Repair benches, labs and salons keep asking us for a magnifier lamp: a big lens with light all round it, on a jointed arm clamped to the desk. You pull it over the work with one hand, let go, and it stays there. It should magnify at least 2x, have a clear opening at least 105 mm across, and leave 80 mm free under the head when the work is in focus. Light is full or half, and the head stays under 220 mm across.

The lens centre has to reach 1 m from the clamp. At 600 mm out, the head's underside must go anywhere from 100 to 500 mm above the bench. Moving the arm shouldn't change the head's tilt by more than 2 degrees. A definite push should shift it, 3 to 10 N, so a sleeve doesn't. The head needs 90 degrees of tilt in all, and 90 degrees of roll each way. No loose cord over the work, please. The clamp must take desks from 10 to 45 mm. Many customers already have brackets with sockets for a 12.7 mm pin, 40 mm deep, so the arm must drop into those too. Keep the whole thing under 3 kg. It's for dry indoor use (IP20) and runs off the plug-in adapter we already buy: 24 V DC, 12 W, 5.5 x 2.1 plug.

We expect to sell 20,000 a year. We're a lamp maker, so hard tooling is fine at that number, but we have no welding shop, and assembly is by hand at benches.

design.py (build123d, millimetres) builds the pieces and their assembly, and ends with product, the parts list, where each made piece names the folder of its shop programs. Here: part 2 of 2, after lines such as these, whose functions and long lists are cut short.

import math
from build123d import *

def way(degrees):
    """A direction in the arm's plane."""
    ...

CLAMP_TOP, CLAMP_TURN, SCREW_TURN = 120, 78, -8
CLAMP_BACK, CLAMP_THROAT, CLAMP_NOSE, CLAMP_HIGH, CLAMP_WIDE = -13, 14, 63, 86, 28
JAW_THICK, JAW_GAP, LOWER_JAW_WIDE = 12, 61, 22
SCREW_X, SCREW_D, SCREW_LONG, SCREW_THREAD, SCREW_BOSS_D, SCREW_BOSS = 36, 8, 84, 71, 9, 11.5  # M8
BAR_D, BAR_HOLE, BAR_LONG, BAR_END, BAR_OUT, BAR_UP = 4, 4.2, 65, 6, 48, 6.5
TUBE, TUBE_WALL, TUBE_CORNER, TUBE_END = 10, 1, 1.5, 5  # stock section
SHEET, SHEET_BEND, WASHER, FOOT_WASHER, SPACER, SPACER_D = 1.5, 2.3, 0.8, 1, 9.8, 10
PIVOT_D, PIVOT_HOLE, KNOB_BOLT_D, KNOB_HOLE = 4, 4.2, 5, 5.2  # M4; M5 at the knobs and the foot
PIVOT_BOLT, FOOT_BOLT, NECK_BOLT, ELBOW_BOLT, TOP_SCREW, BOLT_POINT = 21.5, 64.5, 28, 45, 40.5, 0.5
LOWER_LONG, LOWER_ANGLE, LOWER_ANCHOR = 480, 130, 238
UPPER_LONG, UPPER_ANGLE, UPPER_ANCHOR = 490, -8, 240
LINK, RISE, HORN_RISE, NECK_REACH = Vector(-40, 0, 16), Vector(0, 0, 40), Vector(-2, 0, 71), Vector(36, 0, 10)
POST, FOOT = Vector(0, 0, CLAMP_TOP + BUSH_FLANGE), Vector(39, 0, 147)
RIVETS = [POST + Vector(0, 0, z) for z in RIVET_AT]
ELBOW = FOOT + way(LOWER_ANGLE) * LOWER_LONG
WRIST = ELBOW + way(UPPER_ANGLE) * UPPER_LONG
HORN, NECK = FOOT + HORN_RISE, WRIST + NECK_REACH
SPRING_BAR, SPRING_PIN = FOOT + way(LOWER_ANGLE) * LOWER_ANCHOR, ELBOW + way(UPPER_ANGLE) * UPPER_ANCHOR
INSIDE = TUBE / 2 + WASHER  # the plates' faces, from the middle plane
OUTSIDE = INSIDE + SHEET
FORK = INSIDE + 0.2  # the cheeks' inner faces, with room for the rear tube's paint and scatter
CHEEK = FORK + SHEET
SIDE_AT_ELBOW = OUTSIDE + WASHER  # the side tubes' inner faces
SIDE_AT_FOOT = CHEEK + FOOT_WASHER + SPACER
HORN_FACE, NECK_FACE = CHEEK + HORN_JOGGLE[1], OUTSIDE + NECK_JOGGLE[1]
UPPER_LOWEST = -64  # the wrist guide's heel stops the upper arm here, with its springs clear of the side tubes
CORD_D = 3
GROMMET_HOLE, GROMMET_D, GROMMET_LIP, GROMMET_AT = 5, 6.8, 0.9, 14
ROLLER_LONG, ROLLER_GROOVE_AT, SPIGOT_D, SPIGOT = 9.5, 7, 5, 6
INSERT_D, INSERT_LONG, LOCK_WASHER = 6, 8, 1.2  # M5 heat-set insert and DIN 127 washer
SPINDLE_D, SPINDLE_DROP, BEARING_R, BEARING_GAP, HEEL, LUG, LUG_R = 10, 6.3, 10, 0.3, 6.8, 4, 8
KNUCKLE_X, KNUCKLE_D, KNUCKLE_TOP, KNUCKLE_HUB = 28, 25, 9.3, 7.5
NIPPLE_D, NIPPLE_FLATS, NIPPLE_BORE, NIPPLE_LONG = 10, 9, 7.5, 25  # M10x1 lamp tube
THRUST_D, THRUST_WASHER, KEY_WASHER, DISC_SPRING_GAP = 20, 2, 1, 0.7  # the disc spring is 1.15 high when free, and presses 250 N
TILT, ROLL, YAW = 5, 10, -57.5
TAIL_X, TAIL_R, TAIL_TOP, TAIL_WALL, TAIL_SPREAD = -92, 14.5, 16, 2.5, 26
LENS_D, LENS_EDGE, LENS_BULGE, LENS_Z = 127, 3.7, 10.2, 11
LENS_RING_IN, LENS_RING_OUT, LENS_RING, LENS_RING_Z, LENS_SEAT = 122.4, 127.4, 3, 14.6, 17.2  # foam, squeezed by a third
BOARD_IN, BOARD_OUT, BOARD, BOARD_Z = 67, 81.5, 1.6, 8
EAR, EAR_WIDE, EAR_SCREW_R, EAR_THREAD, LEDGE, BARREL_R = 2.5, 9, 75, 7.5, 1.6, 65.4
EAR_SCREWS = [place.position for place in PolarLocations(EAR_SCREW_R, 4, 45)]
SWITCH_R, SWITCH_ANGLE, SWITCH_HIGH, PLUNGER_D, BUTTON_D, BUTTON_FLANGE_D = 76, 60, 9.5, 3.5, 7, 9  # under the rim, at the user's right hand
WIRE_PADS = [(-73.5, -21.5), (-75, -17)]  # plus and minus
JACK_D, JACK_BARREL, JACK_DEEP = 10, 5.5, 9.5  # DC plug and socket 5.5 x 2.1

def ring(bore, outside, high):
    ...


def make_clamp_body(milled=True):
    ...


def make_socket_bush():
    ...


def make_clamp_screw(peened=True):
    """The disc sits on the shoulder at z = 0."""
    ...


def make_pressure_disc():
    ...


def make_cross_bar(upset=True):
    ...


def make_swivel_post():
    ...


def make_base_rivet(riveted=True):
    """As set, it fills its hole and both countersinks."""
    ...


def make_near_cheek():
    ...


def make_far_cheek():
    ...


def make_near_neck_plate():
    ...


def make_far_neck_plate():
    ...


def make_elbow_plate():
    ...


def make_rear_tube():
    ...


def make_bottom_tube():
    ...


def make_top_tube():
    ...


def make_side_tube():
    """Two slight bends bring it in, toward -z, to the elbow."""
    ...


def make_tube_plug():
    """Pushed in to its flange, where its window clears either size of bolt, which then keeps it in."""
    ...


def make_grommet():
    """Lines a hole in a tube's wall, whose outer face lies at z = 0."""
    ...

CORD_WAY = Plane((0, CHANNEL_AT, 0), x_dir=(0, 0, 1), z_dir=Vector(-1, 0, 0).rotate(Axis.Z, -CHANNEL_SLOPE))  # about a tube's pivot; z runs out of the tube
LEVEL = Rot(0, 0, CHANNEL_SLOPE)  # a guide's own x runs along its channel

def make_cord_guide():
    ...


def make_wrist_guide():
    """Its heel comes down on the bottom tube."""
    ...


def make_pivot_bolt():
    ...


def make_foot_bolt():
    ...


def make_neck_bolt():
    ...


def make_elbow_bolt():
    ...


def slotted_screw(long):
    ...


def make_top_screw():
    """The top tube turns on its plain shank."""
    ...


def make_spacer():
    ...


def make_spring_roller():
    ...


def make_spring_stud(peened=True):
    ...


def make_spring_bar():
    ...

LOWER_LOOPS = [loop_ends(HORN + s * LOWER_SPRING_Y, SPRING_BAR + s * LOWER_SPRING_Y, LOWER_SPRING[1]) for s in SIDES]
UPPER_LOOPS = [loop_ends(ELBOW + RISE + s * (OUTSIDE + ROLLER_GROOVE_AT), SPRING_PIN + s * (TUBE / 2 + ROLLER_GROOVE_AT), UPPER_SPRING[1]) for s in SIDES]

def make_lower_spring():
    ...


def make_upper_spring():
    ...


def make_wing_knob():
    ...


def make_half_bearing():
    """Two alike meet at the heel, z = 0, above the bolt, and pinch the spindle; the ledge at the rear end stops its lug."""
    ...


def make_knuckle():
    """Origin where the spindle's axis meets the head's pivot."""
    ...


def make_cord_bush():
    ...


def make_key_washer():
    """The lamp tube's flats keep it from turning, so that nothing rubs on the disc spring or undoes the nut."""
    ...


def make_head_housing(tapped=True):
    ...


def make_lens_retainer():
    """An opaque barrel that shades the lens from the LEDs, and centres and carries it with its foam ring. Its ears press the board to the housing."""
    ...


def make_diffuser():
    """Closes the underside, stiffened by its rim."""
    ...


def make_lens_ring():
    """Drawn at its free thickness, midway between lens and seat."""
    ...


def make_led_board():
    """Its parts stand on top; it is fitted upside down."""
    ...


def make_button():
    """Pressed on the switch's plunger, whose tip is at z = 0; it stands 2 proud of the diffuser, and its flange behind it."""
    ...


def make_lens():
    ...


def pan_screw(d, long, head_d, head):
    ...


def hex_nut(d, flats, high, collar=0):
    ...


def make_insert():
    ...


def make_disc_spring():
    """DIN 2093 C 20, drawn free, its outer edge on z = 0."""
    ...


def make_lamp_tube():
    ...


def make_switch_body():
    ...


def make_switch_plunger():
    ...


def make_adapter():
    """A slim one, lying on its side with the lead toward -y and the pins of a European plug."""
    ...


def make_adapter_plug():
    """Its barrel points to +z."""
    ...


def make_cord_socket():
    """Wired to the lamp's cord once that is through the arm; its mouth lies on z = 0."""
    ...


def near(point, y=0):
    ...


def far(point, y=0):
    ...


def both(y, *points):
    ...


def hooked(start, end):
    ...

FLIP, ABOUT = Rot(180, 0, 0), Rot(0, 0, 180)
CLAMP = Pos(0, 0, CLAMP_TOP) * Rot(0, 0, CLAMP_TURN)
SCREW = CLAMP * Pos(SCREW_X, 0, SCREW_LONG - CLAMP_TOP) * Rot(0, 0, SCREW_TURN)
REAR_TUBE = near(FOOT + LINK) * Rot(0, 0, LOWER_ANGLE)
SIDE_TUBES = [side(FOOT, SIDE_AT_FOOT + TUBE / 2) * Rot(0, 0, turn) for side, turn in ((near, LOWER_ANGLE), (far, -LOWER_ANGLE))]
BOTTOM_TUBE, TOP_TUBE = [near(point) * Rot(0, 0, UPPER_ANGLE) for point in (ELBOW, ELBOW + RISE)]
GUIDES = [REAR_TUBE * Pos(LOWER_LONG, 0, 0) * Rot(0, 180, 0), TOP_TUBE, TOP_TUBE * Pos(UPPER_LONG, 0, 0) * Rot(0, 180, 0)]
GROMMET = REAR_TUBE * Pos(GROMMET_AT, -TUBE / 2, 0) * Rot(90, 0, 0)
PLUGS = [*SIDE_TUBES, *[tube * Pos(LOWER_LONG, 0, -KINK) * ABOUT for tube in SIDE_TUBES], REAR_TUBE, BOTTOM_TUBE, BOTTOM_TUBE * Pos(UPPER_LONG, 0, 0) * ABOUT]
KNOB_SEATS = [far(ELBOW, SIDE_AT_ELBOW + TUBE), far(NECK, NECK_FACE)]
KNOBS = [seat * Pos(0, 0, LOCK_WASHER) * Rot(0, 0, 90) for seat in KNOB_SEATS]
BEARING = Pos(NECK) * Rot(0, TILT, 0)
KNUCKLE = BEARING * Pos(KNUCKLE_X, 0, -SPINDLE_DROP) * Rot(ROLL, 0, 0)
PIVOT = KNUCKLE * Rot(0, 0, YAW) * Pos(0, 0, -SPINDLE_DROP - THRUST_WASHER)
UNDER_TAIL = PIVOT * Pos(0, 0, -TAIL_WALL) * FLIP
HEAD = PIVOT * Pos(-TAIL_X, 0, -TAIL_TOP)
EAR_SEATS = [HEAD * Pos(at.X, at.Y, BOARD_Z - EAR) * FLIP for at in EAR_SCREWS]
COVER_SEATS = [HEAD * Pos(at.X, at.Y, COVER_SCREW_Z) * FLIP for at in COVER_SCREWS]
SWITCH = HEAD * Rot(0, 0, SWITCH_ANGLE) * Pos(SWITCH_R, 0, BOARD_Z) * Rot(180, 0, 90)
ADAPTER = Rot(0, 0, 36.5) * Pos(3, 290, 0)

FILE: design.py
JACK = ADAPTER * Pos(0, -105, JACK_D / 2) * Rot(90, 0, 0)
PIVOTS = [FOOT + LINK, ELBOW + LINK, WRIST, WRIST + RISE]
PIVOT_FACES = list(zip(PIVOTS, (CHEEK, OUTSIDE, OUTSIDE, OUTSIDE)))

if __name__ == "__main__":
    washer, lock_nut, roller, spacer = ring(4.3, 9, WASHER), hex_nut(PIVOT_D, 7, 3.2, 1.8), make_spring_roller(), make_spacer()
    assembly = Compound(children=[
        CLAMP * make_clamp_body(),  # Clamp body-1
        CLAMP * Rot(0, 0, -90) * make_socket_bush(),  # Socket bush-1
        SCREW * make_clamp_screw(),  # Clamp screw-1
        SCREW * make_pressure_disc(),  # Pressure disc-1
        SCREW * Pos(-BAR_OUT, 0, BAR_UP - SCREW_LONG) * Rot(0, 90, 0) * make_cross_bar(),  # Cross bar-1
        Pos(POST) * make_swivel_post(),  # Swivel post-1
        near(FOOT, FORK) * make_near_cheek(),  # Near cheek-1
        near(FOOT, -FORK) * make_far_cheek(),  # Far cheek-1
        *[near(point) * make_base_rivet() for point in RIVETS],  # Base rivet
        *[place * make_spring_stud() for place in both(HORN_FACE, HORN)],  # Spring stud
        REAR_TUBE * make_rear_tube(),  # Rear tube-1
        GROMMET * make_grommet(),  # Grommet-1
        *[place * make_side_tube() for place in SIDE_TUBES],  # Side tube
        *[place * make_tube_plug() for place in PLUGS],  # Tube plug
        near(SPRING_BAR) * make_spring_bar(),  # Spring bar-1
        *[place * spacer for place in [far(FOOT, -SPACER / 2), *both(CHEEK + FOOT_WASHER, FOOT)]],  # Spacer
        *[place * ring(5.3, 10, FOOT_WASHER) for place in both(SPACER / 2, FOOT) + both(CHEEK, FOOT)],  # Foot washer
        near(FOOT, SIDE_AT_FOOT + TUBE) * Rot(0, 0, LOWER_ANGLE) * make_foot_bolt(),  # Foot bolt-1
        far(FOOT, SIDE_AT_FOOT + TUBE) * hex_nut(KNOB_BOLT_D, 8, 4.7, 1.5),  # Foot nut-1
        *[near(ELBOW, y) * make_elbow_plate() for y in (INSIDE, -OUTSIDE)],  # Elbow plate
        near(ELBOW, SIDE_AT_ELBOW + TUBE) * Rot(0, 0, LOWER_ANGLE) * make_elbow_bolt(),  # Elbow bolt-1
        *[place * ring(5.3, 14, WASHER) for place in both(TUBE / 2, ELBOW) + both(OUTSIDE, ELBOW)],  # Friction washer
        BOTTOM_TUBE * make_bottom_tube(),  # Bottom tube-1
        TOP_TUBE * make_top_tube(),  # Top tube-1
        *[place * LEVEL.inverse() * make_cord_guide() for place in GUIDES[:2]],  # Cord guide
        GUIDES[2] * LEVEL.inverse() * make_wrist_guide(),  # Wrist guide-1
        *[place * roller for place in both(OUTSIDE, ELBOW + RISE) + both(TUBE / 2, SPRING_PIN)],  # Spring roller
        near(ELBOW + RISE, OUTSIDE + ROLLER_LONG) * Rot(0, 0, 70) * make_top_screw(),  # Top screw-1
        near(SPRING_PIN, TUBE / 2 + ROLLER_LONG) * Rot(0, 0, 55) * slotted_screw(35),  # Anchor screw-1
        *[hooked(*ends) * make_lower_spring() for ends in LOWER_LOOPS],  # Lower spring
        *[hooked(*ends) * make_upper_spring() for ends in UPPER_LOOPS],  # Upper spring
        *[near(*face) * make_pivot_bolt() for face in PIVOT_FACES],  # Pivot bolt
        *[place * washer for place in both(TUBE / 2, *PIVOTS, ELBOW + RISE)],  # Pivot washer
        *[far(*face) * lock_nut for face in PIVOT_FACES],  # Lock nut
        far(ELBOW + RISE, OUTSIDE + ROLLER_LONG) * lock_nut,  # Lock nut-5
        far(SPRING_PIN, TUBE / 2 + ROLLER_LONG) * lock_nut,  # Lock nut-6
        near(WRIST, INSIDE) * make_near_neck_plate(),  # Near neck plate-1
        near(WRIST, -INSIDE) * make_far_neck_plate(),  # Far neck plate-1
        near(NECK, NECK_FACE) * make_neck_bolt(),  # Neck bolt-1
        *[place * ring(5.1, 9.2, LOCK_WASHER) for place in KNOB_SEATS],  # Lock washer
        *[place * make_wing_knob() for place in KNOBS],  # Wing knob
        *[place * FLIP * make_insert() for place in KNOBS],  # Knob insert
        *[BEARING * Rot(0, 0, turn) * Rot(90, 0, 0) * make_half_bearing() for turn in (0, 180)],  # Half bearing
        KNUCKLE * make_knuckle(),  # Knuckle-1
        KNUCKLE * Pos(0, 0, KNUCKLE_HUB - NIPPLE_LONG) * make_lamp_tube(),  # Lamp tube-1
        KNUCKLE * Pos(0, 0, KNUCKLE_HUB) * make_cord_bush(),  # Cord bush-1
        *[place * ring(10.5, THRUST_D, THRUST_WASHER) for place in (PIVOT, UNDER_TAIL)],  # Thrust washer
        UNDER_TAIL * Pos(0, 0, THRUST_WASHER) * Rot(0, 0, YAW) * make_key_washer(),  # Key washer-1
        UNDER_TAIL * Pos(0, 0, THRUST_WASHER + KEY_WASHER) * make_disc_spring(),  # Disc spring-1
        UNDER_TAIL * Pos(0, 0, THRUST_WASHER + KEY_WASHER + DISC_SPRING_GAP) * hex_nut(NIPPLE_D, 14, 3),  # Head nut-1
        HEAD * make_head_housing(),  # Head housing-1
        HEAD * Pos(0, 0, LENS_RING_Z) * make_lens_ring(),  # Lens ring-1
        HEAD * Pos(0, 0, LENS_Z) * make_lens(),  # Lens-1
        HEAD * Pos(0, 0, BOARD_Z + BOARD) * FLIP * make_led_board(),  # LED board-1
        SWITCH * make_switch_body(),  # Switch body-1
        SWITCH * make_switch_plunger(),  # Switch plunger-1
        SWITCH * Pos(0, 0, SWITCH_HIGH) * make_button(),  # Button-1
        HEAD * make_lens_retainer(),  # Lens retainer-1
        *[place * ring(3.2, 7, 0.5) for place in EAR_SEATS],  # Retainer washer
        *[place * Pos(0, 0, 0.5) * pan_screw(3, 10, 5.6, 2.4) for place in EAR_SEATS],  # Retainer screw
        HEAD * make_diffuser(),  # Diffuser-1
        *[place * pan_screw(2.2, 6.5, 4.2, 1.8) for place in COVER_SEATS],  # Cover screw
        JACK * make_cord_socket(),  # Cord socket-1
        JACK * make_adapter_plug(),  # Adapter plug-1
        ADAPTER * make_adapter(),  # Adapter-1
    ])

    def copies(name, *numbers):
        return [f"{name}-{n}" for n in numbers]

    def xyz(place, *local):
        """A point of the product, from a vector or from a place and a point in it."""
        return [round(v, 3) for v in (place if isinstance(place, Vector) else (place * Pos(*local)).position)]

    def aim(place, *local):
        return xyz((place * Pos(*local)).position - place.position)

    def made(name, material, finish, **more):
        return {name: {"folder": name.lower().replace(" ", "_"), "material": material, "finish": finish, **more}}

    def bought(name, what, **more):
        return {name: {"bought": what, **more}}

    def special(name, what, material, finish, grams, **more):
        return bought(name, what, material=material, finish=finish, grams=grams, **more)

    def thread(male, d, pitch, start, end, x=0, y=0):
        return {"male": male, "d": d, "pitch": pitch, "from": [x, y, start], "to": [x, y, end]}

    def bolt(name, material, d, pitch, long):
        return made(name, material, PLATED, threads=[thread(True, d, pitch, -long, 2 * d - long)])

    def hinge(name, on, moves, at, axis=(0, 1, 0), **more):
        return {"name": name, "type": "hinge", "on": on, "moves": moves, "at": at, "axis": list(axis), **more}

    def put(names, side, travel=40, **more):
        return {"put": [names] if isinstance(names, str) else names, "from": side, "travel": travel, **more}

    def plug(n):
        return put(f"Tube plug-{n}", aim(PLUGS[n - 1], -1, 0, 0), 15)

    def guide(name, n):
        return put(name, aim(GUIDES[n], -1, 0, 0), 50)

    def run(body, place, point, direction):
        return [body, xyz(place, *point), aim(place, *direction)]

    def through_guide(body, n, out):
        """The cord's way out of a tube (1) or into it (-1)."""
        slope = GUIDES[n] * CORD_WAY.location
        return [run(body, GUIDES[n], (32, 0, 0), (-out, 0, 0)), run(body, slope, (0, 0, -18), (0, 0, out)), run(body, slope, (0, 0, 0), (0, 0, out))][::out]

    GREY, WHITE, BLACK, PALE, PLATED = "#b9b7b6 paint", "#dcdbdb paint", "black plastic", "#d5d3d2 plastic", "zinc steel"
    STEEL, HEADING, BOLT_STEEL = "structural steel S355", "cold-heading steel C10C", "bolt steel 23MnB4"
    NEAR, FAR, ABOVE, BELOW = [0, -1, 0], [0, 1, 0], [0, 0, 1], [0, 0, -1]
    OVER, UNDER, JAW, BAR = aim(HEAD, 0, 0, 1), aim(HEAD, 0, 0, -1), aim(CLAMP, 1, 0, 0), aim(SCREW, 1, 0, 0)
    AT_ELBOW, AT_WRIST, TABLE, CORD_END = near(ELBOW), near(WRIST), Location(), (-75, -12, 3.4)
    SUPPLY = "slim plug-in power supply 230 V to 24 V, 0.5 A, 12 W, class II, fused, short-circuit proof, DC plug 5.5 x 2.1"
    TACTILE = "tactile switch 6 x 6 x 9.5, surface mount, 3 N"
    product = {
        "name": "Magnifier arm lamp",
        "yearly": 20000,
        "pieces": {
            **made("Clamp body", "aluminium A380", "#a5a2a1 paint", threads=[thread(False, SCREW_D, 1.25, -CLAMP_HIGH, -JAW_THICK - JAW_GAP, SCREW_X)]),
            **made("Socket bush", "PA6", PALE),
            **made("Clamp screw", HEADING, PLATED, set=True, threads=[thread(True, SCREW_D, 1.25, -SCREW_THREAD, 0)]),
            **made("Pressure disc", "steel C45", PLATED),
            **made("Cross bar", BOLT_STEEL, PLATED, set=True),
            **made("Swivel post", STEEL, "dark grey steel"), **made("Base rivet", HEADING, GREY, set=True),

            **made("Near cheek", STEEL, GREY), **made("Far cheek", STEEL, GREY), **made("Elbow plate", STEEL, GREY),
            **made("Near neck plate", STEEL, GREY), **made("Far neck plate", STEEL, GREY),
            **made("Rear tube", STEEL, GREY), **made("Side tube", STEEL, GREY), **made("Bottom tube", STEEL, GREY), **made("Top tube", STEEL, GREY),
            **made("Tube plug", "PA6", PALE), **made("Cord guide", "PA6", BLACK), **made("Wrist guide", "PA6", BLACK), **made("Grommet", "TPE", BLACK),
            **made("Spring stud", HEADING, PLATED, set=True), **made("Spring bar", HEADING, PLATED),
            **made("Spring roller", "free-cutting steel 11SMnPb30", PLATED), **made("Spacer", HEADING, PLATED),
            **made("Lower spring", "spring steel", "dark steel"), **made("Upper spring", "spring steel", "dark steel"),
            **bolt("Pivot bolt", HEADING, PIVOT_D, 0.7, PIVOT_BOLT), **bolt("Top screw", HEADING, PIVOT_D, 0.7, TOP_SCREW), **bolt("Foot bolt", BOLT_STEEL, KNOB_BOLT_D, 0.8, FOOT_BOLT),
            **bolt("Neck bolt", HEADING, KNOB_BOLT_D, 0.8, NECK_BOLT), **bolt("Elbow bolt", HEADING, KNOB_BOLT_D, 0.8, ELBOW_BOLT),
            **made("Wing knob", "PA6-GF30", BLACK), **made("Half bearing", "PA6-GF30", BLACK),
            **made("Knuckle", "zinc", GREY, threads=[thread(False, NIPPLE_D, 1, -SPINDLE_DROP, KNUCKLE_HUB)]),
            **made("Cord bush", "TPE", BLACK), **made("Key washer", "spring steel", "dark steel"), **made("Lens retainer", "ABS", PALE),

            **made("Head housing", "aluminium A380", WHITE, threads=[thread(False, 3, 0.5, BOARD_Z + BOARD, BOARD_Z + BOARD + EAR_THREAD, at.X, at.Y) for at in EAR_SCREWS]),
            **made("LED board", "FR4", "white"), **made("Diffuser", "PC", "opal white plastic"), **made("Button", "ABS", "grey plastic"), **made("Lens ring", "foam", "light grey foam"),
            **bought("Retainer screw", "ISO7045 M3x10"), **bought("Retainer washer", "ISO7089 M3"), **bought("Cover screw", "TAPPING 2.2x6.5"),
            **bought("Lock nut", "ISO10511 M4"), **bought("Foot nut", "ISO7040 M5"),
            **bought("Pivot washer", "NYLON M4"), **bought("Foot washer", "NYLON M5"), **bought("Knob insert", "INSERT M5x8"),
            **special("Anchor screw", "slotted pan head screw M4 x 35, ISO 1580", PLATED, PLATED, 3.5, threads=[thread(True, PIVOT_D, 0.7, -35, 0)]),
            **special("Head nut", "thin panel nut M10x1, hexagon 14, 3 thick, brass", "brass", "nickel", 2.51, threads=[thread(False, NIPPLE_D, 1, 0, 3)]),
            **special("Thrust washer", "vulcanised fibre washer 10.5 x 20 x 2", "fibre", "grey fibre", 0.55),
            **special("Disc spring", "disc spring DIN 2093 C, 20 x 10.2 x 0.5, 254 N", "spring steel 51CrV4", "phosphated, dark grey", 0.91, flexible=True),
            **special("Friction washer", "vulcanised fibre washer 5.3 x 14 x 0.8", "fibre", "grey fibre", 0.13),
            **special("Lock washer", "spring lock washer M5, DIN 127 B, 5.1 x 9.2 x 1.2", PLATED, PLATED, 0.36),
            **special("Lamp tube", "threaded lamp tube M10x1 x 25 with two flats, zinc plated steel", PLATED, PLATED, 4.8, threads=[thread(True, NIPPLE_D, 1, 0, NIPPLE_LONG)]),
            **special("Lens", "singlet lens 127 mm, biconvex, f 200 mm (5 dioptres), glass", "glass", "clear glass", 445),
            **special("Switch body", TACTILE, "pa6", BLACK, 0.25),
            **special("Switch plunger", TACTILE, "pom", "grey plastic", 0.06),
            **special("Cord socket", "in-line DC barrel socket 5.5 x 2.1, 24 V 2 A, with cord grip", BLACK, BLACK, 5),
            **special("Adapter plug", SUPPLY, BLACK, BLACK, 4), **special("Adapter", SUPPLY, BLACK, BLACK, 85)},
        # A spring belongs to both of its ends, a knob turns on its bolt, the adapter hangs on its lead: each is listed with one body
        "bodies": {
            "clamp": ["Clamp body-1", "Socket bush-1", "Cord socket-1", "Adapter plug-1", "Adapter-1"],
            "screw": ["Clamp screw-1"], "disc": ["Pressure disc-1"], "bar": ["Cross bar-1"],
            "base": ["Swivel post-1", "Near cheek-1", "Far cheek-1", *copies("Base rivet", 1, 2), *copies("Spring stud", 1, 2), *copies("Lower spring", 1, 2), "Pivot bolt-1", "Lock nut-1"],
            "side tubes": [*copies("Side tube", 1, 2), "Spring bar-1", *copies("Spacer", 1, 2, 3), "Foot bolt-1", *copies("Tube plug", 1, 2, 3, 4), "Foot nut-1", *copies("Foot washer", 1, 2, 3, 4),
                           "Elbow bolt-1", "Lock washer-1", "Wing knob-1", "Knob insert-1", *copies("Friction washer", 3, 4)],
            "rear tube": ["Rear tube-1", "Grommet-1", "Tube plug-5", "Cord guide-1", *copies("Pivot washer", 1, 2)],
            "elbow": [*copies("Elbow plate", 1, 2), "Pivot bolt-2", "Top screw-1", *copies("Lock nut", 2, 5), *copies("Spring roller", 1, 2), *copies("Pivot washer", 3, 4, 9, 10),
                      *copies("Friction washer", 1, 2), *copies("Upper spring", 1, 2)],
            "bottom tube": ["Bottom tube-1", "Anchor screw-1", "Lock nut-6", *copies("Spring roller", 3, 4), *copies("Tube plug", 6, 7)],
            "top tube": ["Top tube-1", "Cord guide-2", "Wrist guide-1"],
            "neck": ["Near neck plate-1", "Far neck plate-1", *copies("Pivot bolt", 3, 4), *copies("Lock nut", 3, 4), *copies("Pivot washer", 5, 6, 7, 8),
                     "Neck bolt-1", "Lock washer-2", "Wing knob-2", "Knob insert-2"],
            "bearing": copies("Half bearing", 1, 2),
            "knuckle": ["Knuckle-1", "Lamp tube-1", "Cord bush-1", *copies("Thrust washer", 1, 2), "Key washer-1", "Disc spring-1", "Head nut-1"],
            "head": ["Head housing-1", "Lens ring-1", "Lens-1", "LED board-1", "Switch body-1", "Lens retainer-1", "Diffuser-1",
                     *[copy for name in ("Retainer washer", "Retainer screw", "Cover screw") for copy in copies(name, 1, 2, 3, 4)]],
            "button": ["Switch plunger-1", "Button-1"]},
        "joins": [
            ["Socket bush-1", "Clamp body-1", "snap"],
            *[[rivet, "Far cheek-1", "stake"] for rivet in copies("Base rivet", 1, 2)],
            ["Spring stud-1", "Near cheek-1", "stake"], ["Spring stud-2", "Far cheek-1", "stake"],
            ["Knob insert-1", "Wing knob-1", "press"], ["Knob insert-2", "Wing knob-2", "press"],  # knurled, and pressed in hot
            ["Lamp tube-1", "Knuckle-1", "glue"], ["Head nut-1", "Lamp tube-1", "glue"],  # thread locker
            *[[f"Tube plug-{n}", tube, "press"] for n, tube in enumerate([*copies("Side tube", 1, 2, 1, 2), "Rear tube-1", *copies("Bottom tube", 1, 1)], 1)],
            ["Cord guide-1", "Rear tube-1", "press"], ["Cord guide-2", "Top tube-1", "press"], ["Wrist guide-1", "Top tube-1", "press"],
            ["Cord bush-1", "Lamp tube-1", "press"], ["Button-1", "Switch plunger-1", "press"], ["Adapter plug-1", "Cord socket-1", "press"],
            ["Switch body-1", "LED board-1", "solder"]],
        "joints": [
            {"name": "clamp screw", "type": "screw", "on": "clamp", "moves": "screw", "at": xyz(SCREW, 0, 0, 0), "axis": ABOVE, "pitch": 1.25, "range": [-10640, 5860]},
            hinge("disc", "screw", "disc", xyz(SCREW, 0, 0, 0), ABOVE),
            {"name": "bar", "type": "slide", "on": "screw", "moves": "bar", "at": xyz(SCREW, 0, 0, BAR_UP - SCREW_LONG), "axis": BAR, "range": [-7, 37.5]},
            hinge("swivel", "clamp", "base", [0, 0, CLAMP_TOP], ABOVE, lifts_off=True),
            # The elbow's knob sets the friction of both arms, the neck's that of tilt and roll, the head's nut and disc spring that of the turn
            hinge("lower arm", "base", "side tubes", xyz(FOOT), range=[-11.5, 138], holds_by=["Friction washer-3", "Elbow plate-1"]),
            hinge("rear pivot", "base", "rear tube", xyz(FOOT + LINK)),
            hinge("elbow pivot", "side tubes", "elbow", xyz(ELBOW)),
            hinge("upper arm", "elbow", "bottom tube", xyz(ELBOW), range=[-83, UPPER_ANGLE - UPPER_LOWEST], after={"lower arm": 60}, holds_by=["Friction washer-1", "Bottom tube-1"]),
            hinge("top pivot", "elbow", "top tube", xyz(ELBOW + RISE)),
            hinge("wrist", "bottom tube", "neck", xyz(WRIST)),
            hinge("tilt", "neck", "bearing", xyz(NECK), range=[-113, 81], holds_by=["Half bearing-1", "Near neck plate-1"]),
            hinge("roll", "bearing", "knuckle", xyz(KNUCKLE, 0, 0, 0), aim(KNUCKLE, 1, 0, 0), range=[-145, 123], holds_by=["Half bearing-1", "Knuckle-1"]),
            hinge("turn", "knuckle", "head", xyz(KNUCKLE, 0, 0, 0), OVER, range=[-35, 119], holds_by=["Thrust washer-1", "Head housing-1"]),
            {"name": "button", "type": "slide", "on": "head", "moves": "button", "at": xyz(SWITCH, 0, 0, SWITCH_HIGH), "axis": OVER, "range": [0, 0.25]}],
        "stops": [{"joint": "lower arm", "at": -11.5, "between": ["Rear tube-1", "Tube plug-6"]}, {"joint": "lower arm", "at": 138, "between": ["Rear tube-1", "Spacer-1"]},
                  {"joint": "upper arm", "at": -83, "between": ["Bottom tube-1", "Top tube-1"]}, {"joint": "upper arm", "at": UPPER_ANGLE - UPPER_LOWEST, "between": ["Bottom tube-1", "Wrist guide-1"]}],
        "loops": [{"between": ["rear tube", "elbow"], "at": xyz(ELBOW + LINK), "axis": FAR}, {"between": ["top tube", "neck"], "at": xyz(WRIST + RISE), "axis": FAR}],
        "springs": [{"copy": f"{name}-{n}", "from": [first, xyz(start)], "to": [second, xyz(end)]}
                    for name, first, second, loops in (("Lower spring", "base", "side tubes", LOWER_LOOPS), ("Upper spring", "elbow", "bottom tube", UPPER_LOOPS))
                    for n, (start, end) in enumerate(loops, 1)],
        "cables": [
            {"d": CORD_D, "finish": "black rubber", "through": [
                run("clamp", ADAPTER, (0, -41, 19), (0, -1, 0)), run("clamp", JACK, (0, 0, -28), (0, 0, 1))]},
            {"d": CORD_D, "finish": "black rubber", "through": [  # the lamp's two-core cord: in at the grommet and straight out of the open tube ends, before the guides go in
                run("clamp", JACK, (0, 0, 32), (0, 0, 1)), run("clamp", JACK, (0, 22, 105), (0, 0.5, 1)), run("clamp", TABLE, (-16, 13, 112), (0.1, -0.1, 1)),
                run("base", TABLE, (-1, 11, 127), (1, -0.3, 0.2)), run("base", TABLE, (10, 1, 142), (0, 0, 1)), run("base", TABLE, (9, 0, 170), (-0.3, 0, 1)),
                run("rear tube", GROMMET, (0, 0, 1.5), (0, 0, -1)), run("rear tube", GROMMET, (0, 0, -2), (0, 0, -1)), run("rear tube", REAR_TUBE, (GROMMET_AT + 8, 1.5, 0), (1, 0, 0)),
                *through_guide("rear tube", 0, 1), run("elbow", AT_ELBOW, (-51.5, 22, 0), (0.4, 1, 0)), run("elbow", AT_ELBOW, (-35, 39.5, 0), (1, 0.9, 0)), run("elbow", AT_ELBOW, (-13, 52.5, 0), (1, 0, 0)),
                *through_guide("top tube", 1, -1), *through_guide("top tube", 2, 1), run("neck", AT_WRIST, (34, 51, 0), (1, -0.2, 0)),
                run("knuckle", KNUCKLE, (0, 0, 12), (0, 0, -1)), run("head", HEAD, (TAIL_X, 0, 8), (0, 0, -1)), run("head", HEAD, (TAIL_X + 6, 0, 3.4), (1, 0, 0)),
                run("head", HEAD, (-78.6, -0.2, 3.4), (1, 0, 0)), run("head", HEAD, (-76.3, -4.6, 3.4), (-0.5, -0.8, 0)), run("head", HEAD, (-76.1, -7.7, 3.4), (0.6, -0.8, 0)), run("head", HEAD, CORD_END, (0, -1, 0))]},
            *[{"d": 1, "finish": colour, "through": [run("head", HEAD, CORD_END, (0, -1, 0)), run("head", HEAD, (*pad, BOARD_Z), (0, 0, 1))]}
              for colour, pad in zip(("red plastic", BLACK), WIRE_PADS)]],
        "order": [
            put("Clamp body-1", ABOVE), put("Socket bush-1", ABOVE), put("Clamp screw-1", BELOW, 100),
            {"put": ["Pressure disc-1"], "path": [[0, 0, 6], [50 * JAW[0], 50 * JAW[1], 6]]}, put("Cross bar-1", BAR, 80),
            {"group": "arm", "steps": [
                {"group": "near cheek", "steps": [put("Near cheek-1", NEAR), put("Spring stud-1", NEAR)]}, {"group": "far cheek", "steps": [put("Far cheek-1", FAR), put("Spring stud-2", FAR)]},
                put("Swivel post-1", ABOVE), put("@near cheek", NEAR), put("@far cheek", FAR), put(copies("Base rivet", 1, 2), NEAR),
                {"group": "rear", "steps": [put("Rear tube-1", ABOVE), put("Grommet-1", aim(GROMMET, 0, 0, 1)), guide("Cord guide-1", 0), plug(5)]},
                put("@rear", xyz(way(LOWER_ANGLE))), put(copies("Pivot washer", 1, 2), [-1, 0, 0]), put("Pivot bolt-1", NEAR), put("Lock nut-1", FAR),
                put("Pivot washer-3", NEAR), put("Pivot washer-4", FAR), put("Elbow plate-1", NEAR), put("Elbow plate-2", FAR), put("Pivot bolt-2", NEAR), put("Lock nut-2", FAR),
                {"group": "top", "steps": [put("Top tube-1", ABOVE), guide("Cord guide-2", 1), guide("Wrist guide-1", 2)]},
                put("@top", ABOVE), put(copies("Pivot washer", 9, 10), ABOVE), put("Spring roller-1", NEAR), put("Spring roller-2", FAR), put("Top screw-1", NEAR, 50), put("Lock nut-5", FAR),
                {"group": "bottom", "steps": [put("Bottom tube-1", ABOVE), plug(6), plug(7)]},
                put("@bottom", [1, 0, 0]), put(copies("Friction washer", 1, 2), BELOW), put("Friction washer-3", NEAR), put("Friction washer-4", FAR),
                put("Spacer-1", [1, 0, 0]), put(copies("Foot washer", 1, 2), [1, 0, 0]), put("Foot washer-3", NEAR), put("Foot washer-4", FAR), put("Spacer-2", NEAR), put("Spacer-3", FAR),
                *[{"group": f"side {n}", "steps": [put(f"Side tube-{n}", ABOVE), plug(n), plug(n + 2)]} for n in (1, 2)],
                put("@side 1", NEAR), put("Spring bar-1", FAR),
                put(copies("Lower spring", 1, 2), xyz(way(LOWER_ANGLE - 90))),  # their loops go over the bar's free end
                put("@side 2", FAR), put("Foot bolt-1", NEAR, 80), put("Foot nut-1", FAR),
                put("Elbow bolt-1", NEAR, 60), put("Lock washer-1", FAR),
                {"group": "knob 1", "steps": [put("Wing knob-1", FAR), put("Knob insert-1", NEAR)]}, put("@knob 1", FAR),
                put("Spring roller-3", NEAR), put("Spring roller-4", FAR), put("Anchor screw-1", NEAR, 50), put("Lock nut-6", FAR),
                put(copies("Pivot washer", 5, 7), NEAR), put(copies("Pivot washer", 6, 8), FAR), put("Near neck plate-1", NEAR), put("Far neck plate-1", FAR),
                put(copies("Pivot bolt", 3, 4), NEAR), put(copies("Lock nut", 3, 4), FAR),
                {"group": "head", "steps": [
                    put("Head housing-1", OVER), put("Thrust washer-1", OVER),
                    {"group": "pivot", "steps": [put("Knuckle-1", OVER), put("Lamp tube-1", UNDER), put("Cord bush-1", OVER)]},
                    put("@pivot", OVER), put("Thrust washer-2", UNDER), put("Key washer-1", UNDER), put("Disc spring-1", UNDER), put("Head nut-1", UNDER),
                    {"group": "board", "steps": [put("LED board-1", OVER), put(["Switch body-1", "Switch plunger-1"], UNDER), put("Button-1", UNDER)]},
                    {"group": "lens", "steps": [put("Lens retainer-1", OVER), put("Lens-1", OVER), put("Lens ring-1", OVER)]},
                    put("@board", UNDER), put("@lens", UNDER), put(copies("Retainer washer", 1, 2, 3, 4), UNDER), put(copies("Retainer screw", 1, 2, 3, 4), UNDER),
                    put("Half bearing-1", NEAR, 15), put("Half bearing-2", FAR, 15)]},
                put("@head", [1, 0, 0], 80), put("Neck bolt-1", NEAR, 32), put("Lock washer-2", FAR),
                {"group": "knob 2", "steps": [put("Wing knob-2", FAR), put("Knob insert-2", NEAR)]}, put("@knob 2", FAR),
                put("Diffuser-1", UNDER), put(copies("Cover screw", 1, 2, 3, 4), UNDER),  # once the cord lies between its pins and is soldered
                put(copies("Upper spring", 1, 2), ABOVE, 60)]},
            put("@arm", ABOVE, 60), put("Cord socket-1", ABOVE), put(["Adapter plug-1", "Adapter-1"], aim(JACK, 0, 0, -1))],
        "show": [{"move": {"button": 0.25}, "seconds": 0.3}, {"light": True, "move": {"button": 0}, "seconds": 0.5},
                 {"move": {"lower arm": 65, "upper arm": -10, "turn": -YAW, "roll": -ROLL}, "seconds": 2}, {"move": {"swivel": -35, "upper arm": 15, "tilt": 15}, "seconds": 1.5},
                 {"move": {"swivel": 0, "lower arm": 0, "upper arm": 0, "tilt": 0, "turn": 0, "roll": 0}, "seconds": 2}],
        "stands": False, "mounted": ["Clamp body-1"],
        "spec": {"volts": 24, "watts": 7, "ip": 20, "grams": 2500}}
